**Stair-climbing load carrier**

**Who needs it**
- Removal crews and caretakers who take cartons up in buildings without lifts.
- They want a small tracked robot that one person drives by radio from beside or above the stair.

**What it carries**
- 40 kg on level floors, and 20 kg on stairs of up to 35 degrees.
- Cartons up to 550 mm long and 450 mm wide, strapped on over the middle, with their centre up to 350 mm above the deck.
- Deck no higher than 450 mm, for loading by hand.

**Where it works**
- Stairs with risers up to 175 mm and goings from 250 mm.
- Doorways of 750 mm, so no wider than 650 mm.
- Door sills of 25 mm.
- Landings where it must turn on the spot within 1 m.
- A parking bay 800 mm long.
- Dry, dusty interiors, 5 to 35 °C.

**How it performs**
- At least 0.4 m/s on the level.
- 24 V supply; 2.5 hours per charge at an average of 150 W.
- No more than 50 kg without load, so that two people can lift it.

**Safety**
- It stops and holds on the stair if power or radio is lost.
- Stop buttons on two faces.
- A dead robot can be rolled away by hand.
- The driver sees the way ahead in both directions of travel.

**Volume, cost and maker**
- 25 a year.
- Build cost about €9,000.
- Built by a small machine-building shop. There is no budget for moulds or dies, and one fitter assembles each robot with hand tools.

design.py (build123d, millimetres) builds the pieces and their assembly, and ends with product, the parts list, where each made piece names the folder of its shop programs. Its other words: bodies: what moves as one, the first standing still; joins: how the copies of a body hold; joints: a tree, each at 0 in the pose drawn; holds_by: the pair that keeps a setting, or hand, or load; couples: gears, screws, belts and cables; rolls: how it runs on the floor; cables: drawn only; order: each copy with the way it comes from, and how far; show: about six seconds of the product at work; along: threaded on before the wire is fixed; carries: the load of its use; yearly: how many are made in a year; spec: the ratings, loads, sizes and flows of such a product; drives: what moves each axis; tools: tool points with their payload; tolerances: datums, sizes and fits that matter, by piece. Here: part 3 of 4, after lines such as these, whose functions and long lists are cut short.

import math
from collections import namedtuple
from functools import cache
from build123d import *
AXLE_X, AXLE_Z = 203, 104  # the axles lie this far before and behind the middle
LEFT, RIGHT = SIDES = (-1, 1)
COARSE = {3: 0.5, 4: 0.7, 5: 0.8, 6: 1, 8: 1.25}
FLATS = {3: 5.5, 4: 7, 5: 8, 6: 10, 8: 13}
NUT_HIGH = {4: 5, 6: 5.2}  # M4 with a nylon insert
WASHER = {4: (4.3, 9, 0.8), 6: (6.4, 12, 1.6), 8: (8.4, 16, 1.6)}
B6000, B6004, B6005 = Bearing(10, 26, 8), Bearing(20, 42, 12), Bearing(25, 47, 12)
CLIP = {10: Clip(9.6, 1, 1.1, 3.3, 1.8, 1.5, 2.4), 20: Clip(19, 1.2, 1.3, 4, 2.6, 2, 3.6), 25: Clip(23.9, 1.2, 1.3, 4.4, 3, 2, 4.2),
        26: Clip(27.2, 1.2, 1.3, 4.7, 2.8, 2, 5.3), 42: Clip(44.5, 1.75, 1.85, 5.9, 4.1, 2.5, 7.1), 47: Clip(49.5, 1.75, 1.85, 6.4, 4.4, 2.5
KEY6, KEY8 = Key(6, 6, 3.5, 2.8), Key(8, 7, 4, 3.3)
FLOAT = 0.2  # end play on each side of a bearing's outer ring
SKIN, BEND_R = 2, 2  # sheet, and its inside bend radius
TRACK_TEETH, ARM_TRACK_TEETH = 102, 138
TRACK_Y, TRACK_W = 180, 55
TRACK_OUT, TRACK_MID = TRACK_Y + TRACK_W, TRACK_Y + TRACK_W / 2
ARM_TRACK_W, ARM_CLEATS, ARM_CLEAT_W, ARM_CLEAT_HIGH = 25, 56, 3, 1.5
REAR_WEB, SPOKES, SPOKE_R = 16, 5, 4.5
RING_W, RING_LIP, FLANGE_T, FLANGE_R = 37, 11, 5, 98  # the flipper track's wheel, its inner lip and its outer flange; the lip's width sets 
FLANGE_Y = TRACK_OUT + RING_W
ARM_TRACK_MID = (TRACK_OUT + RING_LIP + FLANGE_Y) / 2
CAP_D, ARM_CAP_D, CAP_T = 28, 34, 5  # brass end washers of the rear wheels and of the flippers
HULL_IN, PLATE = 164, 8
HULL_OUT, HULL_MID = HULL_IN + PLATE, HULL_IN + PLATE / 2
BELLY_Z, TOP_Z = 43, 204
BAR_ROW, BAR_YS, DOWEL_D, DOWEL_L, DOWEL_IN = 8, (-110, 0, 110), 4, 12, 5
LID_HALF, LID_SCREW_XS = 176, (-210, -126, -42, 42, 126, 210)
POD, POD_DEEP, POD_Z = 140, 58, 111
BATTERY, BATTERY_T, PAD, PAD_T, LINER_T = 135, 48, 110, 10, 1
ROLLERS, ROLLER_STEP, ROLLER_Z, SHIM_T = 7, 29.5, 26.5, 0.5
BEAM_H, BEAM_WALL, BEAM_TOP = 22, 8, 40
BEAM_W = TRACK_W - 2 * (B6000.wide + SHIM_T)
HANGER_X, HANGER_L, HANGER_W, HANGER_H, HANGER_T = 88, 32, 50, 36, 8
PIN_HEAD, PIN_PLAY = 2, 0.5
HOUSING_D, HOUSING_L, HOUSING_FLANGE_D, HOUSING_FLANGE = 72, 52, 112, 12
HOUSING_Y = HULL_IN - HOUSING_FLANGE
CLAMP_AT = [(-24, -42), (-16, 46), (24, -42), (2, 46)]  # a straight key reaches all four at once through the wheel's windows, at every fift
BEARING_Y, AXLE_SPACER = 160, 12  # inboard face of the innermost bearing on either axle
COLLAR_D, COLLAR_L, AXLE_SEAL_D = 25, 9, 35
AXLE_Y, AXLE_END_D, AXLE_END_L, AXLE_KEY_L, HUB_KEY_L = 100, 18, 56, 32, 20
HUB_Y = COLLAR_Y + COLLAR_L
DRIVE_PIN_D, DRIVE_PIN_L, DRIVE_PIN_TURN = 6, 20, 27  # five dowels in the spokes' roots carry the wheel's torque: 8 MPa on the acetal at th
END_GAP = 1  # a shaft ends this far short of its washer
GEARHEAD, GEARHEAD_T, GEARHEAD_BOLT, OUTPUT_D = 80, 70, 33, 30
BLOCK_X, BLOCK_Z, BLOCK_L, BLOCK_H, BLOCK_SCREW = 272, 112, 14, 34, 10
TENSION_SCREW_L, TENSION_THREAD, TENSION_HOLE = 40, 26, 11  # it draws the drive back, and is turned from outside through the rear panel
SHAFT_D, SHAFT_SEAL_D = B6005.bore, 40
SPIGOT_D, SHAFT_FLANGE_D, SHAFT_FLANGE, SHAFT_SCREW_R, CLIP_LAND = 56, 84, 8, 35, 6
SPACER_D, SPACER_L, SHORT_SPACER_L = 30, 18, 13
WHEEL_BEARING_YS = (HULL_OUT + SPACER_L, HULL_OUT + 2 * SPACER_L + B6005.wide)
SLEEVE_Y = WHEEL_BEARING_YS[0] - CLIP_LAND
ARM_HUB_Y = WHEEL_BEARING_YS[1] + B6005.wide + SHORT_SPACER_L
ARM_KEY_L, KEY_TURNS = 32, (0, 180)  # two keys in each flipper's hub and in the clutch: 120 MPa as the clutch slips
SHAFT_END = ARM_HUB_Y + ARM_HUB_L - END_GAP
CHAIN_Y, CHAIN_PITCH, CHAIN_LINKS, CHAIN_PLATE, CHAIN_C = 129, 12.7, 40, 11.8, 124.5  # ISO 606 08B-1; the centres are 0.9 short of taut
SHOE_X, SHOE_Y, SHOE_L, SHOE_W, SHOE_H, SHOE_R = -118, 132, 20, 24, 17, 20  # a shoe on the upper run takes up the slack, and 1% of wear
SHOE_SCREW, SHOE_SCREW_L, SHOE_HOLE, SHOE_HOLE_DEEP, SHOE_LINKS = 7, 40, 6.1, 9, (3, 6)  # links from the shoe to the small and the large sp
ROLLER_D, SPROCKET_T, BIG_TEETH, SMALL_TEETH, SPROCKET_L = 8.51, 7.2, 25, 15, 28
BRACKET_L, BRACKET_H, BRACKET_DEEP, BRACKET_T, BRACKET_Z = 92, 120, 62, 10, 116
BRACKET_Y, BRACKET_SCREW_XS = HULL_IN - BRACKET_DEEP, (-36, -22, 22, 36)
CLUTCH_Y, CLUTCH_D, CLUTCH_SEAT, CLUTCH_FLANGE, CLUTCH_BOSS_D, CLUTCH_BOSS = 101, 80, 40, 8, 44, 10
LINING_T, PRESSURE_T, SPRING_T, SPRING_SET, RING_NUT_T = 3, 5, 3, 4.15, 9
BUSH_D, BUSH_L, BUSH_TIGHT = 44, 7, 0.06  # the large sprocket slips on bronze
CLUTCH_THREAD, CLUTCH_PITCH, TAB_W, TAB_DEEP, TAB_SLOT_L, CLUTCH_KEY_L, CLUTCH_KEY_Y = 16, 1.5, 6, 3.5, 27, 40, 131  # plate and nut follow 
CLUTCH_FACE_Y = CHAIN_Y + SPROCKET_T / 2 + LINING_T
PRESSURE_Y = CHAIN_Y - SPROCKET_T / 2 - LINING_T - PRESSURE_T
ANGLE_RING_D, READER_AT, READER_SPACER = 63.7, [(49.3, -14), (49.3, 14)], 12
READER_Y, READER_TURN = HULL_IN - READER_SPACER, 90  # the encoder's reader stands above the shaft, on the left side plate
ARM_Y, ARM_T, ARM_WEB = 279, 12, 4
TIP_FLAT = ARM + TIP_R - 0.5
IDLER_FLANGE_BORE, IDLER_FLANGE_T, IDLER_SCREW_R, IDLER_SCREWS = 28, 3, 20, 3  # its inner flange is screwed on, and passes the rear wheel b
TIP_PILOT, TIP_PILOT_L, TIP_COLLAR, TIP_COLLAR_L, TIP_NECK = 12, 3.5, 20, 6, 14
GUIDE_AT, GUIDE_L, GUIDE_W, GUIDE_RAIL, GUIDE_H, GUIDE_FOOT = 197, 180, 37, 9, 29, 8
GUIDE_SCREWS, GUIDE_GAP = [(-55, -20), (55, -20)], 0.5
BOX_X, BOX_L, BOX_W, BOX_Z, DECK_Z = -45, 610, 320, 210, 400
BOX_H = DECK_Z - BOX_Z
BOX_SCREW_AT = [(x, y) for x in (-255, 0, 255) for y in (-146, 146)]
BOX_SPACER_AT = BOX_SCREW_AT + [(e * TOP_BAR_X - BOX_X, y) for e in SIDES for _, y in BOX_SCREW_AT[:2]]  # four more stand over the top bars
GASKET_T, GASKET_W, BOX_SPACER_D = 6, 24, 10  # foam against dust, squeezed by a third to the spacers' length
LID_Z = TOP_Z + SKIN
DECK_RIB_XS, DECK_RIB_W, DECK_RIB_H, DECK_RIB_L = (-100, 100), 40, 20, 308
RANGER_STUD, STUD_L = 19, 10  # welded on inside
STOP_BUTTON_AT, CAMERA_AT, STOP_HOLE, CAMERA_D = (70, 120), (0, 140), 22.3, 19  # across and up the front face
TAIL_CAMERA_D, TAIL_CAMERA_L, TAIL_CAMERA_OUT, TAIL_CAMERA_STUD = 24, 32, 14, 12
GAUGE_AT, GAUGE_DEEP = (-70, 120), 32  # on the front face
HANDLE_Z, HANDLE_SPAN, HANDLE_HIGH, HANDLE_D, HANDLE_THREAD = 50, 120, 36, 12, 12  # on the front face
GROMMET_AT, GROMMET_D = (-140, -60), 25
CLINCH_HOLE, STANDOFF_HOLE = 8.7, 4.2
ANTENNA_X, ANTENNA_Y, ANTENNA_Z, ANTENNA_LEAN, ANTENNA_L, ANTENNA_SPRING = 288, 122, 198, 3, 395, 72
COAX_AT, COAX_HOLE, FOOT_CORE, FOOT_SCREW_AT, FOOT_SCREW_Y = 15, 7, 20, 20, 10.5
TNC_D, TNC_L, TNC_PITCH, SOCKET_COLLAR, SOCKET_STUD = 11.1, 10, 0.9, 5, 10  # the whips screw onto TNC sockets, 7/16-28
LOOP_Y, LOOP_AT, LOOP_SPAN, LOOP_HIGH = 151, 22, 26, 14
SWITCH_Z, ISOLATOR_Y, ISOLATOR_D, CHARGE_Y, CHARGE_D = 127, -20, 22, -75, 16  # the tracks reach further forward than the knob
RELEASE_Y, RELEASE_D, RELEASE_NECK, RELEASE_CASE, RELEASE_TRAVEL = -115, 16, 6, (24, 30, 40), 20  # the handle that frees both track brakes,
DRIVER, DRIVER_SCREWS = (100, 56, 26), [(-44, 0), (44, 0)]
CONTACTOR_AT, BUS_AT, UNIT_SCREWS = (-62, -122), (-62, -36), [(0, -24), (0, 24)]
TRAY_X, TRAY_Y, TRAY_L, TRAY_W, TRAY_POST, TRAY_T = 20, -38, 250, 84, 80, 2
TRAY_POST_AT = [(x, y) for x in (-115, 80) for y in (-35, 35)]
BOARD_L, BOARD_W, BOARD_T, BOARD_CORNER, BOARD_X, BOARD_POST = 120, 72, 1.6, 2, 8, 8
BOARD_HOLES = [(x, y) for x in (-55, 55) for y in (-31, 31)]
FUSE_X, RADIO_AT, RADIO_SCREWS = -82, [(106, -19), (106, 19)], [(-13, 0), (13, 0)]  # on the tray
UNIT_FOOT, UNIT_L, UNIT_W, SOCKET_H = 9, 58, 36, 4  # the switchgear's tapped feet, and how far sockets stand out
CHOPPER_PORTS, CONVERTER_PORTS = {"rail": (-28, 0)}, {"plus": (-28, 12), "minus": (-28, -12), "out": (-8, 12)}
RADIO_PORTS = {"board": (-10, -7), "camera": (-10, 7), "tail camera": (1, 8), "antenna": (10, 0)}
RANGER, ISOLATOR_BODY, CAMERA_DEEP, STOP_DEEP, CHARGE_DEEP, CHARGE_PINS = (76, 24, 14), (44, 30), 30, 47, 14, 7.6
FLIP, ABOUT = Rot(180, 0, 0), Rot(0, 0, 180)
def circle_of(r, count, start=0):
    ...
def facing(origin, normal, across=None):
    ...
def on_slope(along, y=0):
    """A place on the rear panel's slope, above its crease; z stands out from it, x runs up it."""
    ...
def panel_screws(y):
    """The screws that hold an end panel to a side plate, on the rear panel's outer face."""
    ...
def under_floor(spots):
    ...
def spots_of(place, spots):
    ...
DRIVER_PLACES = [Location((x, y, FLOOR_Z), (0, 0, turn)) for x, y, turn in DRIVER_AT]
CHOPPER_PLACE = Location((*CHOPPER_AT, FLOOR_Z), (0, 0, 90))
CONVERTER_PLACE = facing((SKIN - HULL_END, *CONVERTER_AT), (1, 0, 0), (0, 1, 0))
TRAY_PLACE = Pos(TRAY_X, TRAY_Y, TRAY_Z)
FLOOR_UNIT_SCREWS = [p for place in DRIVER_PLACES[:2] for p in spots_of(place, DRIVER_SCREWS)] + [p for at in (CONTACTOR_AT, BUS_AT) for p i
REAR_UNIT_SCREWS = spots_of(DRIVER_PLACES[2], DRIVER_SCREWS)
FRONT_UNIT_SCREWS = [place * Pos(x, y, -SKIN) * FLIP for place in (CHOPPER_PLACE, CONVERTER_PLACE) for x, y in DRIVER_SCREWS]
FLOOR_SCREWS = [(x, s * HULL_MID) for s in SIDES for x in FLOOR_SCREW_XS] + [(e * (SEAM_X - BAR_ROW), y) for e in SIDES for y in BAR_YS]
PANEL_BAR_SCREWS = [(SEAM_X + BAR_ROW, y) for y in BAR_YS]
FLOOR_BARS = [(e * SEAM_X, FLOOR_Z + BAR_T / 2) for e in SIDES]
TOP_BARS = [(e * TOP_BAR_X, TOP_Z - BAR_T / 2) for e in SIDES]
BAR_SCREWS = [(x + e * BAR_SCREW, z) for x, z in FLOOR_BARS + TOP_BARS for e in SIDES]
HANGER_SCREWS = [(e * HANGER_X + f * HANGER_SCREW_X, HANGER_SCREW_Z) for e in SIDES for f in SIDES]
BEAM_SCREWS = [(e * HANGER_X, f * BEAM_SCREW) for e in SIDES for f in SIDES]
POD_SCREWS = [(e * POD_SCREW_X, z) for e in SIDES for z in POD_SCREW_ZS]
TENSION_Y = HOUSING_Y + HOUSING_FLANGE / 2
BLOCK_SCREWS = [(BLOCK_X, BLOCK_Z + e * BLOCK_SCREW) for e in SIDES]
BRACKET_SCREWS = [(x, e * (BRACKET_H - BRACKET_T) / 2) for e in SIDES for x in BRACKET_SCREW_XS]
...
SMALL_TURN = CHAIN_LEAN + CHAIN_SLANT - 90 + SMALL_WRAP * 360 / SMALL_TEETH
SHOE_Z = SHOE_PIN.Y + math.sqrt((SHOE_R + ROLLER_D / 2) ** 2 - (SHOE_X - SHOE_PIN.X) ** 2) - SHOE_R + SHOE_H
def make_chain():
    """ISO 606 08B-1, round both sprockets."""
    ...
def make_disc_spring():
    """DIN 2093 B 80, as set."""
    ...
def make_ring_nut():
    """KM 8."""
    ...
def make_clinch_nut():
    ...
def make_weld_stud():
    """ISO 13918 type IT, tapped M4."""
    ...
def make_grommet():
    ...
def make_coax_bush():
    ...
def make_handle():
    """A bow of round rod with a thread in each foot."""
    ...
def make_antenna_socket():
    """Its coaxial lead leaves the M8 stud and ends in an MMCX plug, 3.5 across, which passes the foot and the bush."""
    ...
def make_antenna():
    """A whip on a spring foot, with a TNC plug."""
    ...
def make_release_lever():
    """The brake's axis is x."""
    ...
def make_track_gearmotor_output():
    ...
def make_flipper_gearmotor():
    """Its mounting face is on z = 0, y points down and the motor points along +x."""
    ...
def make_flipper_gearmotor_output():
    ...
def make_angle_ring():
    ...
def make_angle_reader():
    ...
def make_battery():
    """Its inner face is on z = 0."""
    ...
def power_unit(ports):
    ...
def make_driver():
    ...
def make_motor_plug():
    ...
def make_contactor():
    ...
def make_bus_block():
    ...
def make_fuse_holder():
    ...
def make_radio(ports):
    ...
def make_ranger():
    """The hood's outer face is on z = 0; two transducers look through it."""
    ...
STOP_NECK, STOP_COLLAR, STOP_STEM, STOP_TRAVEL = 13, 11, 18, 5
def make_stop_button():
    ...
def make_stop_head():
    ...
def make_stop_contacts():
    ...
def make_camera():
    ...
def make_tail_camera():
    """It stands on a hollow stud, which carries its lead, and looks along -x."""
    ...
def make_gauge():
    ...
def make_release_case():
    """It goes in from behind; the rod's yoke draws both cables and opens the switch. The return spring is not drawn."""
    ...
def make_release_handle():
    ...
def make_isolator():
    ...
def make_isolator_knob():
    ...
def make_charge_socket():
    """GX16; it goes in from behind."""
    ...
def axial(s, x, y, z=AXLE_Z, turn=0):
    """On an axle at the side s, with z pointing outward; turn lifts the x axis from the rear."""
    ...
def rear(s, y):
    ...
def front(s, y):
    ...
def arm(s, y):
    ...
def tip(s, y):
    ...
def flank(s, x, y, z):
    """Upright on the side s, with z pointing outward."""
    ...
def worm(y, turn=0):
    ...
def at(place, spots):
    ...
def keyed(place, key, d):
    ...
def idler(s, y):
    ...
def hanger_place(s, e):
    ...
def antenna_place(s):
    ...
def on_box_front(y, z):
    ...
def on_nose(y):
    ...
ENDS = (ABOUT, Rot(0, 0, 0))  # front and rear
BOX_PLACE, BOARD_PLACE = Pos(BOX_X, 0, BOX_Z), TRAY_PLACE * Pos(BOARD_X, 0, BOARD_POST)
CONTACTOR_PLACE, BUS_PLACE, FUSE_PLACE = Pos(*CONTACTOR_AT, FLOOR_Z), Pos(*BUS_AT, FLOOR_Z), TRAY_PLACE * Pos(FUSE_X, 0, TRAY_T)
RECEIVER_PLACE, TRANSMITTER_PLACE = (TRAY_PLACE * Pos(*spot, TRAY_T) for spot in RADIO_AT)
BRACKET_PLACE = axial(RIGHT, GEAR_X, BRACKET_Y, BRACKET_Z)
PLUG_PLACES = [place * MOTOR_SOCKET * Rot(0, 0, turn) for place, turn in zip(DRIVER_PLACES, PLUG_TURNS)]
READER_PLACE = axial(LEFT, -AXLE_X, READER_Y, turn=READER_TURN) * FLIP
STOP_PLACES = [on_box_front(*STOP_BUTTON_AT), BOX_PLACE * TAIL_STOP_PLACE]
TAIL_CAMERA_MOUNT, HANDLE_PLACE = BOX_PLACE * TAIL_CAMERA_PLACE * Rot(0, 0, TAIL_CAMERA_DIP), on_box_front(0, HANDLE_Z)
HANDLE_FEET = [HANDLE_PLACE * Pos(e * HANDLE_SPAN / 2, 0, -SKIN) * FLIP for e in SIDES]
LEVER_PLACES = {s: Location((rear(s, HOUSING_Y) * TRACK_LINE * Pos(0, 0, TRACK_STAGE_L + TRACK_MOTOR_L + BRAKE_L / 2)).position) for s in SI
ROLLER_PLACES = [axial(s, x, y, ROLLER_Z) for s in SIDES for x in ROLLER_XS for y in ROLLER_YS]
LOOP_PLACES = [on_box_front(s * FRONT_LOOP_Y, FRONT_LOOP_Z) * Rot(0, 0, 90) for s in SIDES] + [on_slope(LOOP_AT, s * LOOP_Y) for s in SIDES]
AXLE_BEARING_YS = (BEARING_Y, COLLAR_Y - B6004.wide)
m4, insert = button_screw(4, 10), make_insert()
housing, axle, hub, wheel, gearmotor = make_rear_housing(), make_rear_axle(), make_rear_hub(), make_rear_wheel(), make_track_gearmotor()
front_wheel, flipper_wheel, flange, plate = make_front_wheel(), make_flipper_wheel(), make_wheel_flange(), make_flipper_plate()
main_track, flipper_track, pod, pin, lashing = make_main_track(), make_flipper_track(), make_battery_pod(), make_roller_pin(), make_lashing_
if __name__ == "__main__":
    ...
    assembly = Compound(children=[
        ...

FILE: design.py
        *[Pos(x, 0, z) * make_floor_bar() for x, z in FLOOR_BARS],  # Floor bar
        *[Pos(x, 0, z) * make_top_bar() for x, z in TOP_BARS],  # Top bar
        *[axial(s, x, HULL_IN + DOWEL_IN - DOWEL_L, z) * ring(0, DOWEL_D, DOWEL_L, 0.4) for s in SIDES for x, z in FLOOR_BARS],  # Dowel
        *[axial(s, x, HULL_OUT, z) * cap_screw(5, 16) for s in SIDES for x, z in BAR_SCREWS],  # Bar screw, thread lock
        Pos(0, 0, BELLY_Z) * make_floor(),  # Floor-1
        *[place * m4 for place in under_floor(FLOOR_SCREWS)],  # Floor screw, thread lock
        ABOUT * make_front_panel(),  # Front panel-1
        Pos(0, 0, 0) * make_rear_panel(),  # Rear panel-1
        *[end * place * m4 for end in ENDS for place in panel_screws(-HULL_MID) + panel_screws(HULL_MID) + under_floor(PANEL_BAR_SCREWS)],  # Panel screw, thread lock
        Pos(0, 0, TOP_Z) * make_lid(),  # Lid-1
        *[Pos(x, s * HULL_MID, LID_Z) * m4 for s in SIDES for x in LID_SCREW_XS],  # Lid screw, thread lock
        *[place * lashing for place in LOOP_PLACES],  # Lashing loop
        *[place * Pos(e * LOOP_SPAN / 2, 0, -SKIN) * FLIP * nut(4, FLATS[4], NUT_HIGH[4]) for place in LOOP_PLACES for e in SIDES],  # Loop nut

        *[flank(s, 0, HULL_OUT, POD_Z) * pod for s in SIDES],  # Battery pod
        *[flank(s, 0, HULL_OUT, POD_Z) * make_battery_liner() for s in SIDES],  # Battery liner
        *[flank(s, 0, HULL_OUT + LINER_T, POD_Z) * make_battery() for s in SIDES],  # Battery
        *[flank(s, 0, HULL_OUT + POD_DEEP - SKIN - PAD_T, POD_Z) * make_battery_pad() for s in SIDES],  # Battery pad
        *[axial(s, x, HULL_OUT + SKIN, z) * button_screw(5, 10) for s in SIDES for x, z in POD_SCREWS],  # Pod screw, thread lock
        *[hanger_place(s, e) * make_roller_hanger() for s in SIDES for e in SIDES],  # Roller hanger
        *[axial(s, x, HULL_OUT + HANGER_T, z) * cap_screw(5, 16) for s in SIDES for x, z in HANGER_SCREWS],  # Hanger screw, thread lock
        *[Location((0, s * TRACK_MID, BEAM_TOP), (90, 0, 0)) * make_roller_beam() for s in SIDES],  # Roller beam
        *[Pos(x, s * TRACK_MID + y, BEAM_TOP + HANGER_T) * sunk_screw(5, 16) for s in SIDES for x, y in BEAM_SCREWS],  # Beam screw, thread lock
        *[axial(s, x, TRACK_OUT + PIN_HEAD, ROLLER_Z) * FLIP * pin for s in SIDES for x in ROLLER_XS],  # Roller pin
        *[place * inner_ring(B6000) for place in ROLLER_PLACES],  # Road roller ring
        *[place * outer_ring(B6000) for place in ROLLER_PLACES],  # Road roller
        *[axial(s, x, TRACK_MID + e * (BEAM_W + SHIM_T) / 2 - SHIM_T / 2, ROLLER_Z) * ring(B6000.bore + 0.1, 14, SHIM_T) for s in SIDES for x in ROLLER_XS for e in SIDES],  # Roller shim
        *[axial(s, x, TRACK_Y - PIN_PLAY - CLIP[10].thick, ROLLER_Z) * circlip(10) for s in SIDES for x in ROLLER_XS],  # Roller circlip

        *[rear(s, HOUSING_Y) * housing for s in SIDES],  # Rear housing
        *[place * ring(*WASHER[6]) for s in SIDES for place in at(rear(s, HULL_OUT), CLAMP_AT)],  # Clamp washer
        *[place * cap_screw(6, 20) for s in SIDES for place in at(rear(s, HULL_OUT + WASHER[6][2]), CLAMP_AT)],  # Clamp screw
        *[axial(s, BLOCK_X, HOUSING_Y, BLOCK_Z) * make_tension_block() for s in SIDES],  # Tension block
        *[axial(s, x, HULL_OUT, z) * cap_screw(5, 20) for s in SIDES for x, z in BLOCK_SCREWS],  # Block screw, thread lock
        *[facing((BLOCK_X + BLOCK_L / 2, s * TENSION_Y, BLOCK_Z), (1, 0, 0)) * cap_screw(6, TENSION_SCREW_L) for s in SIDES],  # Tension screw, thread lock
        *[rear(s, HOUSING_Y) * gearmotor for s in SIDES],  # Track gearmotor
        *[rear(s, HOUSING_Y) * make_track_gearmotor_output() for s in SIDES],  # Track gearmotor output

        *[LEVER_PLACES[s] * make_release_lever() for s in SIDES],  # Brake release lever
        *[place * FLIP * cap_screw(6, 80) for s in SIDES for place in at(rear(s, HOUSING_Y - GEARHEAD_T), GEARHEAD_BOLTS)],  # Gearhead screw
        *[rear(s, AXLE_Y) * axle for s in SIDES],  # Rear axle
        *[keyed(rear(s, AXLE_Y + AXLE_KEYWAYS[0][1]), KEY6, AXLE_END_D) * parallel_key(KEY6, AXLE_KEY_L) for s in SIDES],  # Gearhead key
        *[keyed(rear(s, AXLE_Y + AXLE_KEYWAYS[1][1]), KEY6, B6004.bore) * parallel_key(KEY6, HUB_KEY_L) for s in SIDES],  # Hub key
        *[rear(s, y) * inner_ring(B6004) for s in SIDES for y in AXLE_BEARING_YS],  # Axle bearing inner
        *[rear(s, y) * outer_ring(B6004) for s in SIDES for y in AXLE_BEARING_YS],  # Axle bearing outer
        *[rear(s, BEARING_Y + B6004.wide) * make_axle_spacer() for s in SIDES],  # Axle spacer
        *[rear(s, BEARING_Y) * FLIP * circlip(20) for s in SIDES],  # Axle circlip
        *[rear(s, BEARING_Y - FLOAT) * FLIP * circlip(42) for s in SIDES],  # Rear housing circlip
        *[rear(s, HOUSING_Y + HOUSING_L) * FLIP * lip_seal(COLLAR_D, AXLE_SEAL_D) for s in SIDES],  # Axle seal
        *[rear(s, HUB_Y) * hub for s in SIDES],  # Rear hub
        *[rear(s, TRACK_Y) * wheel for s in SIDES],  # Rear wheel
        *[place * ring(0, DRIVE_PIN_D, DRIVE_PIN_L, 0.6) for s in SIDES for place in at(rear(s, HUB_Y + HUB_BACK), DRIVE_PIN_AT)],  # Drive pin
        *[place * FLIP * insert for s in SIDES for place in at(rear(s, TRACK_OUT - REAR_WEB), HUB_SCREW_AT)],  # Hub insert
        *[place * FLIP * cap_screw(5, 16) for s in SIDES for place in at(rear(s, HUB_Y + HUB_BACK), HUB_SCREW_AT)],  # Hub screw, thread lock
        *[rear(s, TRACK_OUT - CAP_T) * make_end_washer() for s in SIDES],  # End washer
        *[arm(s, SHAFT_END + END_GAP) * make_flipper_washer() for s in SIDES],  # Flipper washer
        *[place * sunk_screw(6, 16) for s in SIDES for place in (rear(s, TRACK_OUT), arm(s, SHAFT_END + END_GAP + CAP_T))],  # End screw, thread lock
        *[Location((-AXLE_X, s * TRACK_MID, AXLE_Z), (90, 0, 0)) * main_track for s in SIDES],  # Main track

        *[front(s, SHAFT_HOUSING_Y) * make_shaft_housing() for s in SIDES],  # Shaft housing
        *[place * cap_screw(5, 16) for s in SIDES for place in at(front(s, HULL_OUT + SHAFT_FLANGE), SHAFT_SCREWS)],  # Housing screw, thread lock
        *[front(s, BEARING_Y) * inner_ring(B6005) for s in SIDES],  # Shaft bearing inner
        *[front(s, BEARING_Y) * outer_ring(B6005) for s in SIDES],  # Shaft bearing outer
        *[front(s, y - FLOAT) * FLIP * circlip(47) for s in SIDES for y in (BEARING_Y, WHEEL_BEARING_YS[0])],  # Bore circlip
        *[front(s, HULL_OUT + SHAFT_FLANGE) * FLIP * lip_seal(SPACER_D, SHAFT_SEAL_D) for s in SIDES],  # Shaft seal
        arm(RIGHT, -SHAFT_END) * make_flipper_shaft(),  # Flipper shaft-1
        *[arm(s, BEARING_Y) * FLIP * circlip(25) for s in SIDES],  # Shaft circlip
        *[front(s, y - SPACER_L) * make_long_spacer() for s in SIDES for y in WHEEL_BEARING_YS],  # Long spacer
        *[front(s, ARM_HUB_Y - SHORT_SPACER_L) * make_short_spacer() for s in SIDES],  # Short spacer
        *[front(s, y) * inner_ring(B6005) for s in SIDES for y in WHEEL_BEARING_YS],  # Wheel bearing inner
        *[front(s, y) * outer_ring(B6005) for s in SIDES for y in WHEEL_BEARING_YS],  # Wheel bearing outer
        *[front(s, SLEEVE_Y) * make_wheel_sleeve() for s in SIDES],  # Wheel sleeve
        *[front(s, TRACK_Y) * front_wheel for s in SIDES],  # Front wheel
        *[place * FLIP * cap_screw(5, 20) for s in SIDES for place in at(front(s, SLEEVE_Y + SLEEVE_BACK), circle_of(SHAFT_SCREW_R, SPOKES))],  # Sleeve screw, thread lock
        *[front(s, TRACK_OUT) * flipper_wheel for s in SIDES],  # Flipper wheel
        *[front(s, FLANGE_Y) * flange for s in SIDES],  # Wheel flange
        *[place * insert for s in SIDES for place in at(front(s, TRACK_OUT), RING_SCREW_AT)],  # Ring insert
        *[place * sunk_screw(5, 50) for s in SIDES for place in at(front(s, FLANGE_Y + FLANGE_T), RING_SCREW_AT)],  # Ring screw, thread lock
        *[place * sunk_screw(3, 12) for s in SIDES for place in at(front(s, FLANGE_Y + FLANGE_T), FLANGE_SCREW_AT)],  # Flange screw, thread lock

        *[keyed(arm(s, ARM_KEY_Y) * Rot(0, 0, turn), KEY8, SHAFT_D) * parallel_key(KEY8, ARM_KEY_L, "B") for s in SIDES for turn in KEY_TURNS],  # Flipper key
        *[arm(s, ARM_HUB_Y) * make_flipper_hub() for s in SIDES],  # Flipper hub
        *[arm(s, ARM_Y) * plate for s in SIDES],  # Flipper plate
        *[place * cap_screw(5, 10) for s in SIDES for place in at(arm(s, ARM_Y + ARM_WEB), ARM_SCREW_AT)],  # Flipper screw, thread lock
        *[idler(s, IDLER_Y) * make_tip_idler() for s in SIDES],  # Tip idler
        *[idler(s, IDLER_Y) * FLIP * make_idler_flange() for s in SIDES],  # Idler flange
        *[place * sunk_screw(3, 10) for s in SIDES for place in at(idler(s, IDLER_Y - IDLER_FLANGE_T) * FLIP, IDLER_SCREW_AT)],  # Idler screw, thread lock
        *[tip(s, ARM_Y + TIP_PILOT_L - TIP_AXLE.length) * make_tip_axle() for s in SIDES],  # Tip axle
        *[tip(s, y) * inner_ring(B6000) for s in SIDES for y in (TIP_BEARING_Y, ARM_TRACK_MID)],  # Tip bearing inner
        *[tip(s, y) * outer_ring(B6000) for s in SIDES for y in (TIP_BEARING_Y, ARM_TRACK_MID)],  # Tip bearing outer
        *[tip(s, TIP_BEARING_Y) * FLIP * circlip(10) for s in SIDES],  # Tip circlip
        *[tip(s, TIP_BEARING_Y - FLOAT) * FLIP * circlip(26) for s in SIDES],  # Idler circlip
        *[tip(s, ARM_Y + ARM_WEB) * make_tip_slider() for s in SIDES],  # Tip slider
        *[tip(s, ARM_Y + ARM_T) * button_screw(6, 16) for s in SIDES],  # Tip screw, thread lock
        *[arm(s, ARM_Y) * facing((TIP_FLAT, 0, (ARM_T + ARM_WEB) / 2), (1, 0, 0)) * cap_screw(4, 16) for s in SIDES],  # Draw screw, thread lock
        *[arm(s, ARM_Y) * guide_place(-s) * make_track_guide() for s in SIDES],  # Track guide
        *[place * FLIP * ring(*WASHER[4]) for s in SIDES for place in at(arm(s, ARM_Y - GUIDE_FOOT) * guide_place(-s), GUIDE_SCREWS)],  # Guide washer
        *[place * FLIP * cap_screw(4, 14) for s in SIDES for place in at(arm(s, ARM_Y - GUIDE_FOOT - WASHER[4][2]) * guide_place(-s), GUIDE_SCREWS)],  # Guide screw, thread lock
        *[arm(LEFT, -s * ARM_TRACK_MID) * flipper_track for s in SIDES],  # Flipper track

        *[keyed(arm(RIGHT, CLUTCH_KEY_Y) * Rot(0, 0, turn), KEY8, SHAFT_D) * parallel_key(KEY8, CLUTCH_KEY_L) for turn in KEY_TURNS],  # Clutch key
        arm(RIGHT, CLUTCH_Y) * make_clutch_hub(),  # Clutch hub-1
        *[front(RIGHT, y) * ring(CLUTCH_SEAT + 0.8, CLUTCH_D, LINING_T) for y in (CLUTCH_FACE_Y - LINING_T, PRESSURE_Y + PRESSURE_T)],  # Clutch lining
        axial(RIGHT, -AXLE_X, CHAIN_Y, turn=BIG_TURN) * sprocket(BIG_TEETH, BUSH_D),  # Large sprocket-1
        front(RIGHT, CHAIN_Y - BUSH_L / 2) * make_clutch_bush(),  # Clutch bush-1
        arm(RIGHT, PRESSURE_Y) * make_pressure_plate(),  # Pressure plate-1
        front(RIGHT, PRESSURE_Y) * FLIP * make_disc_spring(),  # Disc spring-1
        front(RIGHT, PRESSURE_Y - SPRING_SET) * FLIP * make_ring_nut(),  # Ring nut-1
        arm(RIGHT, CLUTCH_Y + CLUTCH_HUB.length - CLUTCH_BOSS / 2) * radial(SHAFT_D / 2 + 10, 0)[1] * set_screw(5, 10),  # Hub set screw, thread lock-1
        BRACKET_PLACE * make_drive_bracket(),  # Drive bracket-1
        *[place * sunk_screw(5, 20) for place in at(BRACKET_PLACE * Pos(0, 0, BRACKET_DEEP + PLATE), BRACKET_SCREWS)],  # Bracket screw, thread lock
        worm(BRACKET_Y) * make_flipper_gearmotor(),  # Flipper gearmotor-1
        worm(BRACKET_Y, SMALL_TURN) * make_flipper_gearmotor_output(),  # Flipper gearmotor output-1
        *[place * ring(*WASHER[8]) for place in at(worm(BRACKET_Y + BRACKET_T), WORM_BOLTS)],  # Gearbox washer
        *[place * hex_screw(8, 25) for place in at(worm(BRACKET_Y + BRACKET_T + WASHER[8][2]), WORM_BOLTS)],  # Gearbox screw, thread lock
        worm(CHAIN_Y, SMALL_TURN) * sprocket(SMALL_TEETH, SHAFT_D, hub=45),  # Small sprocket-1
        *[worm(CHAIN_Y, SMALL_TURN) * radial(SHAFT_D / 2 + over + 8, SPROCKET_L / 2)[k] * set_screw(6, 8) for k, over in enumerate((KEY8.high - KEY8.shaft, 0))],  # Sprocket set screw, thread lock
        axial(LEFT, -AXLE_X, -CHAIN_Y, turn=CHAIN_LEAN) * make_chain(),  # Chain-1
        axial(LEFT, SHOE_X, -SHOE_Y, SHOE_Z) * make_chain_shoe(),  # Chain shoe-1
        *[Pos(SHOE_X, SHOE_Y + e * SHOE_SCREW, SHOE_Z - SHOE_HOLE_DEEP + SHOE_SCREW_L) * set_screw(6, SHOE_SCREW_L) for e in SIDES],  # Shoe screw
        *[Pos(SHOE_X, SHOE_Y + e * SHOE_SCREW, BRACKET_Z + BRACKET_H / 2) * nut(6, FLATS[6], NUT_HIGH[6]) for e in SIDES],  # Shoe nut
        *[place * FLIP * ring(3.2, 6, READER_SPACER) for place in at(READER_PLACE, READER_AT)],  # Reader spacer
        READER_PLACE * make_angle_reader(),  # Angle encoder reader-1
        *[place * cap_screw(3, 25) for place in at(READER_PLACE * Pos(0, 0, 7), READER_AT)],  # Reader screw, thread lock
        arm(LEFT, READER_Y) * FLIP * make_angle_ring(),  # Angle encoder ring-1
        *[arm(LEFT, READER_Y) * FLIP * place * set_screw(4, 8) for place in radial(SHAFT_D / 2 + 8, 14)],  # Ring set screw, thread lock

        BOX_PLACE * make_hood(),  # Hood-1
        BOX_PLACE * ABOUT * Pos(BOX_L / 2 - SKIN, 0) * make_box_front(),  # Box front-1
        BOX_PLACE * Pos(BOX_L / 2 - SKIN, 0) * make_box_back(),  # Box back-1
        *[BOX_PLACE * Pos(x, 0, BOX_H - SKIN) * make_deck_rib() for x in DECK_RIB_XS],  # Deck rib
        *[BOX_PLACE * Pos(x, y, SKIN) * make_clinch_nut() for x, y in BOX_SCREW_AT],  # Clinch nut
        Pos(BOX_X, 0, (LID_Z + BOX_Z) / 2) * make_box_gasket(),  # Box gasket-1
        *[Pos(BOX_X + x, y, LID_Z) * ring(6.4, BOX_SPACER_D, BOX_Z - LID_Z) for x, y in BOX_SPACER_AT],  # Box spacer
        *[Pos(BOX_X + x, y, TOP_Z) * FLIP * button_screw(6, 12) for x, y in BOX_SCREW_AT],  # Box screw, thread lock
        Pos(*GROMMET_AT, LID_Z) * make_grommet(),  # Grommet-1
        *[BOX_PLACE * place * make_ranger() for place in RANGER_PLACES],  # Ultrasonic ranger
        *[BOX_PLACE * place * Pos(0, e * RANGER_STUD, -SKIN) * FLIP * make_weld_stud() for place in RANGER_PLACES for e in SIDES],  # Ranger stud
        *[BOX_PLACE * place * Pos(0, e * RANGER_STUD, -SKIN - RANGER[2]) * FLIP * m4 for place in RANGER_PLACES for e in SIDES],  # Ranger screw
        *[place * make_stop_button() for place in STOP_PLACES],  # Stop button body
        *[place * make_stop_head() for place in STOP_PLACES],  # Stop button head
        *[place * Pos(0, 0, -SKIN) * FLIP * ring(22, 29, 6) for place in STOP_PLACES],  # Stop button nut
        *[place * make_stop_contacts() for place in STOP_PLACES],  # Stop button contacts
        on_box_front(*CAMERA_AT) * make_camera(),  # Camera-1
        on_box_front(*CAMERA_AT) * Pos(0, 0, -SKIN) * FLIP * ring(CAMERA_D, 25, 3),  # Camera nut-1
        TAIL_CAMERA_MOUNT * make_tail_camera(),  # Tail camera-1
        TAIL_CAMERA_MOUNT * Pos(0, 0, -SKIN) * FLIP * nut(TAIL_CAMERA_STUD, 17, 4),  # Tail camera nut-1
        on_box_front(*GAUGE_AT) * make_gauge(),  # Battery gauge-1
        on_box_front(*GAUGE_AT) * Pos(0, 0, -SKIN) * FLIP * ring(22, 29, 6),  # Gauge nut-1
        HANDLE_PLACE * make_handle(),  # Tow handle-1
        *[place * ring(*WASHER[6]) for place in HANDLE_FEET],  # Handle washer
        *[place * Pos(0, 0, WASHER[6][2]) * button_screw(6, 12) for place in HANDLE_FEET],  # Handle screw, thread lock

        *[Location((ANTENNA_X, s * ANTENNA_Y, ANTENNA_Z), (90, 0, 0)) * make_antenna_foot() for s in SIDES],  # Antenna foot
        *[on_slope(FOOT_SCREW_AT, s * ANTENNA_Y + e * FOOT_SCREW_Y) * Pos(0, 0, -SKIN) * FLIP * m4 for s in SIDES for e in SIDES],  # Foot screw, thread lock
        *[on_slope(COAX_AT, s * ANTENNA_Y) * Pos(0, 0, -SKIN) * FLIP * make_coax_bush() for s in SIDES],  # Coax bush
        *[antenna_place(s) * make_antenna_socket() for s in SIDES],  # Antenna socket
        *[antenna_place(s) * make_antenna() for s in SIDES],  # Antenna
        on_nose(ISOLATOR_Y) * make_isolator(),  # Isolator switch-1
        on_nose(ISOLATOR_Y) * make_isolator_knob(),  # Isolator knob-1
        on_nose(ISOLATOR_Y) * ring(ISOLATOR_D, 30, 4),  # Isolator nut-1
        on_nose(CHARGE_Y) * make_charge_socket(),  # Charging socket-1
        on_nose(CHARGE_Y) * nut(CHARGE_D, 18, 2),  # Socket nut-1
        on_nose(RELEASE_Y) * make_release_case(),  # Release case-1
        on_nose(RELEASE_Y) * make_release_handle(),  # Release handle-1
        on_nose(RELEASE_Y) * nut(RELEASE_D, 20, 4),  # Release nut-1
        *[place * make_driver() for place in DRIVER_PLACES],  # Motor driver
        *[place * make_motor_plug() for place in PLUG_PLACES],  # Motor plug
        CHOPPER_PLACE * power_unit(CHOPPER_PORTS),  # Brake chopper-1
        CONVERTER_PLACE * power_unit(CONVERTER_PORTS),  # Converter-1
        CONTACTOR_PLACE * make_contactor(),  # Contactor-1
        BUS_PLACE * make_bus_block(),  # Bus block-1
        *[place * m4 for place in under_floor(FLOOR_UNIT_SCREWS + spots_of(TRAY_PLACE, TRAY_POST_AT) + REAR_UNIT_SCREWS) + FRONT_UNIT_SCREWS],  # Unit screw, thread lock
        *[TRAY_PLACE * Pos(x, y, -TRAY_POST) * nut(4, FLATS[4], TRAY_POST) for x, y in TRAY_POST_AT],  # Tray post
        TRAY_PLACE * make_board_tray(),  # Board tray-1
        *[TRAY_PLACE * Pos(x, y, TRAY_T) * m4 for x, y in TRAY_POST_AT],  # Tray screw, thread lock
        FUSE_PLACE * make_fuse_holder(),  # Fuse holder-1
        RECEIVER_PLACE * make_radio(("board", "antenna")),  # Radio receiver-1
        TRANSMITTER_PLACE * make_radio(RADIO_PORTS),  # Video transmitter-1
        *[place * FLIP * m4 for place in at(TRAY_PLACE, FUSE_SCREWS + RADIO_SCREW_AT)],  # Tray unit screw, thread lock
        *[place * ring(3, STANDOFF_HOLE, BOARD_POST) for place in at(TRAY_PLACE, BOARD_POST_AT)],  # Board standoff
        BOARD_PLACE * make_controller_board(),  # Controller board-1
        *[BOARD_PLACE * Pos(x, y, BOARD_T) * button_screw(3, 6) for x, y in BOARD_HOLES],  # Board screw
    ])


# ================================================================ parts list
AL, AL_SHEET, ACETAL, STEEL = "aluminium 6061-T6", "aluminium 5052-H32", "acetal (POM)", "steel C45"
BLACK, WHITE, BARE, WHITE_PLASTIC, DARK_STEEL = "black paint", "white paint", "aluminium", "white plastic", "blackened steel"


def made(name, count, material, finish, **more):
    return name, count, {"folder": name.lower().replace(" ", "_"), "material": material, "finish": finish, **more}


def stock(name, count, size, finish=None):
    return name, count, {"bought": size, **({"finish": finish} if finish else {})}


def bought(name, count, what, material, finish, grams, **more):
    return name, count, {"bought": what, "material": material, "finish": finish, "grams": grams, **more}


def thread(d, z0, z1, spots=((0, 0),), male=False, pitch=None):
    return [{"male": male, "d": d, "pitch": pitch or COARSE[d], "from": [x, y, z0], "to": [x, y, z1]} for x, y in spots]


def cross_threads(d, r, z):
    return [{"male": False, "d": d, "pitch": COARSE[d], "from": [a * r, b * r, z], "to": [a * SHAFT_D / 2, b * SHAFT_D / 2, z]} for a, b in ((1, 0), (0, 1))]


def clip_entry(name, count, d, grams):
    clip = CLIP[d]
    kind = "shaft circlip DIN 471" if clip.groove < d else "bore circlip DIN 472"
    return bought(name, count, f"{kind} {d} x {clip.thick}, groove {clip.groove} x {clip.slot}", "spring steel", "blackened spring steel", grams, flexible=True)


def key_entry(name, count, key, length, form="A"):
    return bought(name, count, f"parallel key DIN6885 {form} {key.wide} x {key.high} x {length}, steel C45", STEEL, "steel", round(key.wide * key.high * length * 0.0073, 1))


def bearing_entries(name, count, size, halves=("bearing inner", "bearing outer")):
    grams = {6000: 19, 6004: 69, 6005: 80}[size]
    return [(f"{name} {half}", count, {"bought": f"BEARING {size}", "grams": round(share * grams)}) for half, share in zip(halves, (0.35, 0.65))]


TRACK_MOTOR = "brushless right-angle gear motor 24 V 200 W, ratio 60:1, 50 rpm, 30 N m, with brake 1 N m and its hand release lever, encoder and fixed leads"
FLIPPER_MOTOR = "brushless worm gear motor 24 V 100 W, ratio 900:1, 3.3 rpm, 90 N m, with brake 0.5 N m, encoder and fixed leads"
ANGLE_ENCODER = "magnetic encoder ring and reader 64, bore 25, absolute 18 bit, SSI, 5 V"
STOP_BUTTON = "emergency stop button, latching, 22 mm neck, 40 mm head, 2 NC, 24 V 3 A"
ISOLATOR = "battery isolator switch 48 V 100 A, 22 mm neck"
CHARGE_SOCKET = "charging socket GX16 with nut, 2 shrouded female contacts, 7 A"
CAMERA = "panel camera 12 to 24 V 1 W, M19 x 1"
TAIL_CAMERA = "side-mount camera 12 to 24 V 1 W, 130 degree lens, hollow stud M12 x 1"
GAUGE = "battery gauge with beeper, 22 mm neck, 24 V 0.5 W, CAN"
RELEASE = "spring-return pull handle, non-locking, with two Bowden cables and a switch, 1 NC, 24 V 0.1 A, M16 x 1 neck, 20 travel"
UNIT_THREADS, CASE_THREADS = thread(4, 0, UNIT_FOOT, UNIT_SCREWS), thread(4, 0, UNIT_FOOT, DRIVER_SCREWS)

PARTS = [
    made("Left side plate", 1, AL, BLACK), made("Right side plate", 1, AL, BLACK), made("Floor bar", 2, AL, BARE), made("Top bar", 2, AL, BARE),
    made("Floor", 1, AL_SHEET, BLACK), made("Front panel", 1, AL_SHEET, BLACK), made("Rear panel", 1, AL_SHEET, BLACK), made("Lid", 1, AL_SHEET, WHITE),
    made("Battery pod", 2, AL_SHEET, BLACK), made("Battery pad", 2, "foam", "black foam"), made("Battery liner", 2, "PC V0", "black plastic"), made("Antenna foot", 2, AL, BLACK),
    made("Roller hanger", 4, AL, BLACK), made("Roller beam", 2, AL, BLACK), made("Roller pin", 14, "stainless steel 303", "stainless steel"),
    made("Rear housing", 2, AL, BARE), made("Tension block", 2, AL, BARE), made("Rear axle", 2, STEEL, "steel"), made("Axle spacer", 2, STEEL, "steel"),
    made("Rear hub", 2, "aluminium 7075-T6", BARE), made("Rear wheel", 2, ACETAL, WHITE_PLASTIC), made("End washer", 2, "brass C360", "brass"), made("Flipper washer", 2, "brass C360", "brass"),
    made("Shaft housing", 2, AL, BARE), made("Flipper shaft", 1, "alloy steel 42CrMo4", "steel"), made("Long spacer", 4, STEEL, "steel"), made("Short spacer", 2, STEEL, "steel"),
    made("Wheel sleeve", 2, AL, BARE), made("Front wheel", 2, ACETAL, WHITE_PLASTIC), made("Flipper wheel", 2, ACETAL, WHITE_PLASTIC), made("Wheel flange", 2, ACETAL, WHITE_PLASTIC),
    made("Flipper hub", 2, "aluminium 7075-T6", BARE), made("Flipper plate", 2, AL, BLACK), made("Tip idler", 2, ACETAL, WHITE_PLASTIC), made("Tip axle", 2, "stainless steel 303", "stainless steel"),
    made("Tip slider", 2, AL, BLACK), made("Track guide", 2, ACETAL, "black plastic"), made("Idler flange", 2, ACETAL, WHITE_PLASTIC), made("Chain shoe", 1, "alloy steel 42CrMo4", "steel"),
    made("Clutch hub", 1, STEEL, "steel", threads=thread(CLUTCH_SEAT, 0, CLUTCH_THREAD, male=True, pitch=CLUTCH_PITCH)), made("Clutch bush", 1, "phosphor bronze", "bronze"), made("Pressure plate", 1, "structural steel S355", "steel"),
    made("Drive bracket", 1, AL, BARE),
    made("Hood", 1, AL_SHEET, WHITE), made("Box front", 1, AL_SHEET, WHITE), made("Box back", 1, AL_SHEET, WHITE), made("Deck rib", 2, AL_SHEET, WHITE),
    made("Box gasket", 1, "foam", "black foam"), made("Board tray", 1, AL_SHEET, BARE), made("Controller board", 1, "FR4", "green plastic"),

    bought("Main track", 2, f"cleated rubber track, toothed belt HTD 14M, {TRACK_TEETH} teeth, {TRACK_W} wide, with guide rib", "rubber", "black rubber", 700, flexible=True),
    bought("Flipper track", 2, f"cleated rubber track, toothed belt HTD 8M, {ARM_TRACK_TEETH} teeth, {ARM_TRACK_W} wide", "rubber", "black rubber", 190, flexible=True),
    bought("Track gearmotor", 2, TRACK_MOTOR, "aluminium", "dark grey paint", 2750), bought("Track gearmotor output", 2, TRACK_MOTOR, "steel", "steel", 250),
    bought("Brake release lever", 2, TRACK_MOTOR, "aluminium", "dark grey paint", 40),
    bought("Flipper gearmotor", 1, FLIPPER_MOTOR, "aluminium", "dark grey paint", 3700, threads=thread(8, 0, -16, WORM_BOLTS)), bought("Flipper gearmotor output", 1, FLIPPER_MOTOR, "steel", "steel", 480),
    bought("Small sprocket", 1, "sprocket 08B-1, 15 teeth, bore 25, keyway 8", STEEL, "steel", 303, threads=cross_threads(6, 22.5, SPROCKET_L / 2)),
    bought("Large sprocket", 1, "plate sprocket 08B-1, 25 teeth, bore 44, ground faces", STEEL, "steel", 335),
    bought("Clutch lining", 2, "friction disc 80 x 40.8 x 3 for a torque limiter, resin-bonded brake lining, friction 0.3 to 0.4 on dry steel", "friction lining", "brown plastic", 21),
    bought("Chain", 1, "roller chain ISO 606 08B, 40 links with a connecting link, sintered bushes that run without oil", "steel", "steel", 356),
    bought("Disc spring", 1, "disc spring 80 x 41 x 3, free height 5.3, 7800 N as set", "spring steel 51CrV4", "phosphated, dark grey", 87),
    bought("Ring nut", 1, "self-locking shaft nut KM 8, M40 x 1.5", "steel", "steel", 85, threads=thread(CLUTCH_SEAT, 0, RING_NUT_T, pitch=CLUTCH_PITCH)),
    *bearing_entries("Axle", 4, 6004), *bearing_entries("Shaft", 2, 6005), *bearing_entries("Wheel", 4, 6005), *bearing_entries("Tip", 4, 6000),
    *bearing_entries("Road", 28, 6000, ("roller ring", "roller")),
    bought("Axle seal", 2, "rotary shaft seal 25 x 35 x 7, type AS, nbr", "rubber", "black rubber", 7), bought("Shaft seal", 2, "rotary shaft seal 30 x 40 x 7, type AS, nbr", "rubber", "black rubber", 8),
    clip_entry("Roller circlip", 14, 10, 0.3), clip_entry("Tip circlip", 2, 10, 0.3), clip_entry("Axle circlip", 2, 20, 1.3), clip_entry("Shaft circlip", 2, 25, 1.8),

    clip_entry("Idler circlip", 2, 26, 1.7), clip_entry("Rear housing circlip", 2, 42, 5.4), clip_entry("Bore circlip", 4, 47, 6.7),
    key_entry("Gearhead key", 2, KEY6, AXLE_KEY_L), key_entry("Hub key", 2, KEY6, HUB_KEY_L), key_entry("Flipper key", 4, KEY8, ARM_KEY_L, "B"), key_entry("Clutch key", 2, KEY8, CLUTCH_KEY_L),
    bought("Roller shim", 28, "shim ring 10 x 14 x 0.5, steel", "steel", "steel", 0.3),
    bought("Box spacer", 10, "aluminium round spacer M6 x 4, plain, outside 10", "aluminium", BARE, 0.5),
    bought("Reader spacer", 2, f"aluminium round spacer M3 x {READER_SPACER}, plain, outside 6", "aluminium", BARE, 0.7),
    bought("Tray post", 4, f"hexagon standoff M4 x {TRAY_POST}, female-female, 7 across flats, aluminium", "aluminium", BARE, 7, threads=thread(4, 0, 12) + thread(4, TRAY_POST, TRAY_POST - 12)),
    bought("Lashing loop", 4, "U-bolt M4 with collars, 26 centres, stainless", "stainless steel 304", DARK_STEEL, 8, threads=thread(4, -1, -9, [(e * LOOP_SPAN / 2, 0) for e in SIDES], male=True)),
    bought("Tow handle", 1, "bow handle, 12 mm aluminium rod, 120 centres, tapped M6", "aluminium", BLACK, 52, threads=thread(6, 0, HANDLE_THREAD, [(e * HANDLE_SPAN / 2, 0) for e in SIDES])),
    bought("Coax bush", 2, "rubber cable bush for a 7 mm hole, bore 4.5", "rubber", "black rubber", 0.3),
    bought("Grommet", 1, "rubber grommet for a 25 mm hole, 25 x 19, 2 mm panel", "rubber", "black rubber", 3, flexible=True),

    bought("Battery", 2, "lithium-ion battery pack 25.2 V 10 Ah in a hard case, with protection board (BMS) and thermistor, 30 A", "ABS", "blue plastic", 1500),
    bought("Fuse holder", 1, "three-way fuse holder 58 V, with MIDI fuse 50 A and blade fuses 7.5 A and 5 A", "PA6", "black plastic", 65, threads=UNIT_THREADS),
    bought("Isolator switch", 1, ISOLATOR, "PA6", "black plastic", 80, threads=thread(ISOLATOR_D, -SKIN, 7, male=True, pitch=1)), bought("Isolator knob", 1, ISOLATOR, "PA6", "red plastic", 8),
    bought("Isolator nut", 1, ISOLATOR, "PA6", "black plastic", 2, threads=thread(ISOLATOR_D, 0, 4, pitch=1)),
    bought("Charging socket", 1, CHARGE_SOCKET, "zinc alloy, nickel plated", "nickel", 12, threads=thread(CHARGE_D, -SKIN, 9.5, male=True, pitch=1)),
    bought("Socket nut", 1, CHARGE_SOCKET, "brass, nickel plated", "nickel", 1.4, threads=thread(CHARGE_D, 0, 2, pitch=1)),
    bought("Contactor", 1, "DC contactor 48 V 80 A, coil 24 V 4 W", "PA6", "grey plastic", 170, threads=UNIT_THREADS),
    bought("Bus block", 1, "fused distribution block 58 V 100 A with a negative bus, blade fuses 25, 25, 15, 15 and 2 A", "PA6", "black plastic", 110, threads=UNIT_THREADS),
    bought("Motor driver", 3, "brushless servo driver for 24 V packs (18 to 36 V), 15 A, 30 A peak, CAN, encoder input, brake output, separate 24 V feed for gate drive and brake", "aluminium", "black paint", 200, threads=CASE_THREADS),
    bought("Motor plug", 3, "angled motor plug, keyed and latching, 3 contacts 30 A and 2 for the brake", "PA6", "black plastic", 20),
    bought("Brake chopper", 1, "brake chopper (shunt regulator) with its resistor, clamps at 31 V, 100 W, 400 W peak", "aluminium", "black paint", 190, threads=CASE_THREADS),
    bought("Converter", 1, "DC-DC converter, 18 to 36 V in, 24 V 2.5 A out", "aluminium", "grey paint", 150, threads=CASE_THREADS),
    bought("Radio receiver", 1, "radio control receiver 2.4 GHz with telemetry, 5 V 0.5 W, two-way serial port", "aluminium", "grey paint", 22, threads=thread(4, 0, UNIT_FOOT, RADIO_SCREWS)),
    bought("Video transmitter", 1, "video transmitter 5.8 GHz with two switched camera inputs, 24 V 3 W", "aluminium", "grey paint", 28, threads=thread(4, 0, UNIT_FOOT, RADIO_SCREWS)),
    bought("Antenna", 2, "whip antenna 395 long on a spring foot, TNC plug", "steel", "black plastic", 85, threads=thread(TNC_D, SOCKET_COLLAR, SOCKET_COLLAR + TNC_L + 1, pitch=TNC_PITCH)),
    bought("Antenna socket", 2, "TNC antenna socket with M8 stud, coaxial lead and MMCX plug", "brass", DARK_STEEL, 18,
           threads=thread(8, 0, -SOCKET_STUD, male=True) + thread(TNC_D, SOCKET_COLLAR, SOCKET_COLLAR + TNC_L, male=True, pitch=TNC_PITCH)),
    bought("Ultrasonic ranger", 4, "ultrasonic range sensor 40 kHz, 24 V 0.3 W, CAN", "ABS", "black plastic", 30),
    bought("Camera", 1, CAMERA, "aluminium", BLACK, 22, threads=thread(CAMERA_D, 0, -CAMERA_DEEP, male=True, pitch=1)), bought("Camera nut", 1, CAMERA, "aluminium", BLACK, 2, threads=thread(CAMERA_D, 0, 3, pitch=1)),
    bought("Tail camera", 1, TAIL_CAMERA, "aluminium", BLACK, 35, threads=thread(TAIL_CAMERA_STUD, 0, -TAIL_CAMERA_STUD, male=True, pitch=1)),
    bought("Tail camera nut", 1, TAIL_CAMERA, "aluminium", BLACK, 1.5, threads=thread(TAIL_CAMERA_STUD, 0, 4, pitch=1)),
    bought("Battery gauge", 1, GAUGE, "PA6", "black plastic", 18, threads=thread(22, -STOP_NECK, -0.5, male=True, pitch=1.5)), bought("Gauge nut", 1, GAUGE, "PA6", "grey plastic", 2, threads=thread(22, 0, 6, pitch=1.5)),
    bought("Release case", 1, RELEASE, "aluminium", BLACK, 70, threads=thread(RELEASE_D, -SKIN, RELEASE_NECK, male=True, pitch=1)), bought("Release handle", 1, RELEASE, "steel", "yellow plastic", 28),
    bought("Release nut", 1, RELEASE, "brass, nickel plated", "nickel", 4.5, threads=thread(RELEASE_D, 0, 4, pitch=1)),
    bought("Stop button body", 2, STOP_BUTTON, "PA6", "black plastic", 14, threads=thread(22, -STOP_NECK, -0.5, male=True, pitch=1.5)), bought("Stop button head", 2, STOP_BUTTON, "PA6", "red plastic", 14),
    bought("Stop button nut", 2, STOP_BUTTON, "PA6", "grey plastic", 4, threads=thread(22, 0, 6, pitch=1.5)), bought("Stop button contacts", 2, STOP_BUTTON, "PA6", "grey plastic", 28),
    bought("Angle encoder reader", 1, ANGLE_ENCODER, "zinc die casting", "zinc", 32), bought("Angle encoder ring", 1, ANGLE_ENCODER, "mild steel S235", DARK_STEEL, 254, threads=cross_threads(4, 19.5, 14)),

    # Thread lock is a liquid in metal, and a nylon patch on the screws that go into acetal.
    stock("Dowel", 4, "ISO2338 4x12"), stock("Bar screw, thread lock", 16, "ISO4762 M5x16", DARK_STEEL), stock("Pod screw, thread lock", 8, "ISO7380 M5x10"),
    *[stock(name, count, "ISO7380 M4x10", DARK_STEEL) for name, count in (("Floor screw, thread lock", 10), ("Panel screw, thread lock", 18), ("Lid screw, thread lock", 12), ("Foot screw, thread lock", 4), ("Unit screw, thread lock", 18), ("Tray screw, thread lock", 4), ("Tray unit screw, thread lock", 6), ("Ranger screw", 8))],
    stock("Loop nut", 8, "ISO10511 M4"), stock("Hanger screw, thread lock", 8, "ISO4762 M5x16", DARK_STEEL), stock("Beam screw, thread lock", 8, "ISO10642 M5x16", DARK_STEEL),
    stock("Clamp washer", 8, "ISO7089 M6", DARK_STEEL), stock("Clamp screw", 8, "ISO4762 M6x20", DARK_STEEL), stock("Block screw, thread lock", 4, "ISO4762 M5x20", DARK_STEEL),
    stock("Tension screw, thread lock", 2, "ISO4762 M6x40", DARK_STEEL), stock("Gearhead screw", 8, "ISO4762 M6x80"), stock("Hub screw, thread lock", 10, "ISO4762 M5x16"),
    stock("Drive pin", 10, "ISO2338 6x20"), stock("Hub insert", 10, "INSERT M5x8"), stock("Ring insert", 8, "INSERT M5x8"), stock("Idler screw, thread lock", 6, "ISO10642 M3x10"), stock("Shoe screw", 2, "ISO4026 M6x40"), stock("Shoe nut", 2, "ISO4032 M6"),
    stock("End screw, thread lock", 4, "ISO10642 M6x16", DARK_STEEL), stock("Housing screw, thread lock", 8, "ISO4762 M5x16"), stock("Sleeve screw, thread lock", 10, "ISO4762 M5x20"),
    stock("Ring screw, thread lock", 8, "ISO10642 M5x50"), stock("Flange screw, thread lock", 10, "ISO10642 M3x12"), stock("Flipper screw, thread lock", 10, "ISO4762 M5x10"),
    stock("Tip screw, thread lock", 2, "ISO7380 M6x16"), stock("Draw screw, thread lock", 2, "ISO4762 M4x16", DARK_STEEL), stock("Guide washer", 4, "ISO7089 M4", DARK_STEEL), stock("Guide screw, thread lock", 4, "ISO4762 M4x14", DARK_STEEL),
    stock("Hub set screw, thread lock", 1, "ISO4026 M5x10"), stock("Sprocket set screw, thread lock", 2, "ISO4026 M6x8"), stock("Ring set screw, thread lock", 2, "ISO4026 M4x8"),
    stock("Bracket screw, thread lock", 8, "ISO10642 M5x20", DARK_STEEL), stock("Gearbox washer", 4, "ISO7089 M8"), stock("Gearbox screw, thread lock", 4, "ISO4017 M8x25"),
    stock("Reader screw, thread lock", 2, "ISO4762 M3x25"), stock("Handle washer", 2, "ISO7089 M6"), stock("Handle screw, thread lock", 2, "ISO7380 M6x12"), stock("Clinch nut", 6, "CLINCH M6"), stock("Box screw, thread lock", 6, "ISO7380 M6x12"),
    bought("Ranger stud", 8, "tapped weld stud M4, 7.1 x 10, ISO 13918 IT, AlMg3", AL_SHEET, BARE, 0.8, threads=thread(4, STUD_L, 2)), stock("Board standoff", 4, "STANDOFF M3x8"), stock("Board screw", 4, "ISO7380 M3x6"),
]
COPIES = {name.split(",")[0]: [f"{name}-{k + 1}" for k in range(count)] for name, count, _ in PARTS}
SIDE = {LEFT: "left", RIGHT: "right"}


def every(*names):
    return [copy for name in names for copy in COPIES[name]]


def on(s, *names):
    """The copies on one side: the left ones are numbered first."""
    return [copy for name in names for k, copy in enumerate(COPIES[name]) if (2 * k >= len(COPIES[name])) == (s == RIGHT)]


def one(s, name, k=0):
    return on(s, name)[k]


def bearing(s, name, k=0):
    return [one(s, f"{name} bearing inner", k), one(s, f"{name} bearing outer", k)]


# ================================================================ order of assembly
def put(copies, way=None, travel=40):
    return {"put": [copies] if isinstance(copies, str) else copies, **({"from": list(way), "travel": travel} if way else {})}


def lead_in(copies, *moves):
    return {**put(copies), "path": [list(move) for move in moves]}


def group(name, *steps):
    return {"group": name, "steps": list(steps)}


def way_of(place, local=(0, 0, 1)):
    return tuple(round(v, 4) for v in (place * Pos(*local)).position - place.position)


ABOVE, BELOW, AHEAD, BEHIND, KEYWARD = (0, 0, 1), (0, 0, -1), (-1, 0, 0), (1, 0, 0), way_of(arm(LEFT, 0), (1, 0, 0))


def side_steps(s):
    """A side plate with its track drive and the flipper shaft's bearing."""
    out, inward, side = (0, s, 0), (0, -s, 0), SIDE[s]
    return [
        group(f"{side} axle", put(one(s, "Rear axle")), put(bearing(s, "Axle", 1), inward, 110), put(one(s, "Axle spacer"), inward, 100), put(bearing(s, "Axle"), inward, 90), put(one(s, "Axle circlip"), inward, 70)),
        group(f"{side} track drive", put(one(s, "Rear housing")), put(f"@{side} axle", inward, 90), put(one(s, "Rear housing circlip"), inward, 70), put(one(s, "Axle seal"), out), put(on(s, "Gearhead key", "Hub key"), BEHIND, 70),
              put(on(s, "Track gearmotor", "Track gearmotor output", "Brake release lever"), inward, 70), put(on(s, "Gearhead screw"), inward, 90)),
        group(f"{side} shaft bearing", put(one(s, "Shaft housing")), put(bearing(s, "Shaft"), inward), put(one(s, "Bore circlip"), inward), put(one(s, "Shaft seal"), out)),
        group(f"{side} side", put(f"{side.title()} side plate-1"), put(on(s, "Dowel"), inward), put(one(s, "Tension block"), inward), put(on(s, "Block screw"), out),
              put(f"@{side} track drive", inward, 90), put(on(s, "Clamp washer")[:2], out, 70), put(on(s, "Clamp screw")[:2], out, 90),  # loose, so that the drive still slides
              put(f"@{side} shaft bearing", out, 90), put(on(s, "Housing screw"), out, 80),
              *([put("@flipper drive", inward, 100), put(every("Bracket screw"), out, 90)] if s == RIGHT else
                [put(every("Reader spacer"), inward), put("Angle encoder reader-1", inward), put(every("Reader screw"), inward, 50)])),
    ]


def running_gear_steps(s):
    out, inward, side = (0, s, 0), (0, -s, 0), SIDE[s]
    rings, rollers, shims = (on(s, name) for name in ("Road roller ring", "Road roller", "Roller shim"))
    return [
        group(f"{side} rollers", put(one(s, "Roller beam")), put(shims[1::2], out), put(rings[1::2] + rollers[1::2], out), put(on(s, "Roller pin"), out, 70), put(shims[::2], inward), put(rings[::2] + rollers[::2], inward),
              put(on(s, "Roller circlip"), inward), put(on(s, "Roller hanger"), ABOVE), put(on(s, "Beam screw"), ABOVE, 60)),
        put(f"@{side} rollers", out, 80), put(on(s, "Hanger screw"), out, 80),
        group(f"{side} pod", put(one(s, "Battery pod")), put(one(s, "Battery pad"), inward, 70), put(one(s, "Battery"), inward, 70), put(one(s, "Battery liner"), inward, 70)),
        put(f"@{side} pod", out, 120), put(on(s, "Pod screw"), out, 110),
        group(f"{side} hub", put(one(s, "Rear hub")), put(on(s, "Drive pin"), out)),
        group(f"{side} rear wheel", put(one(s, "Rear wheel")), put(on(s, "Hub insert"), inward, 60), put(f"@{side} hub", inward, 70), put(on(s, "Hub screw"), inward, 60)),
        put(f"@{side} rear wheel", out, 100), put(one(s, "End washer"), out, 50), put(one(s, "End screw"), out, 60),
        group(f"{side} front wheel", put(one(s, "Wheel sleeve")), put(bearing(s, "Wheel", 1), inward, 60), put(one(s, "Long spacer", 1), inward, 50), put(bearing(s, "Wheel"), inward), put(one(s, "Bore circlip", 1), inward),
              put(one(s, "Front wheel"), out, 70), put(on(s, "Sleeve screw"), inward, 70), put(on(s, "Ring insert"), out), put(one(s, "Flipper wheel"), out), put(one(s, "Wheel flange"), out), put(on(s, "Ring screw", "Flange screw"), out, 60)),
        put(one(s, "Long spacer"), out, 110), put(f"@{side} front wheel", out, 110), put(one(s, "Short spacer"), out, 50), {**put(one(s, "Main track")), "in_place": "wound"},
        # The draw screw tensions the track to 400 N a run. With the brakes released the wheel is turned by hand until the clamp screws show; the last two go in, and all four are tightened to 8 N m.
        put(one(s, "Tension screw"), BEHIND, 50), put(on(s, "Clamp washer")[2:], out, 70), put(on(s, "Clamp screw")[2:], out, 90),
        put(on(s, "Flipper key"), out, 50),
        group(f"{side} idler", put(one(s, "Tip idler")), put(bearing(s, "Tip", 1), inward), put(bearing(s, "Tip"), inward), put(one(s, "Idler circlip"), inward), put(one(s, "Tip axle"), out), put(one(s, "Tip circlip"), inward),
              put(one(s, "Idler flange"), inward), put(on(s, "Idler screw"), inward)),
        group(f"{side} flipper", put(one(s, "Flipper plate")), put(one(s, "Flipper hub"), inward), put(on(s, "Flipper screw"), out), put(f"@{side} idler", inward), put(one(s, "Tip slider"), out), put(one(s, "Tip screw"), out),
              put(one(s, "Draw screw"), KEYWARD), put(one(s, "Track guide"), inward, 50), put(on(s, "Guide washer"), inward, 60), put(on(s, "Guide screw"), inward, 60)),
        # The tip's draw screw tensions the flipper track to 200 N a run, and the tip screw clamps it.
        put(f"@{side} flipper", out, 60), put(one(s, "Flipper washer"), out), put(one(s, "End screw", 1), out), {**put(one(s, "Flipper track")), "in_place": "wound"},
    ]
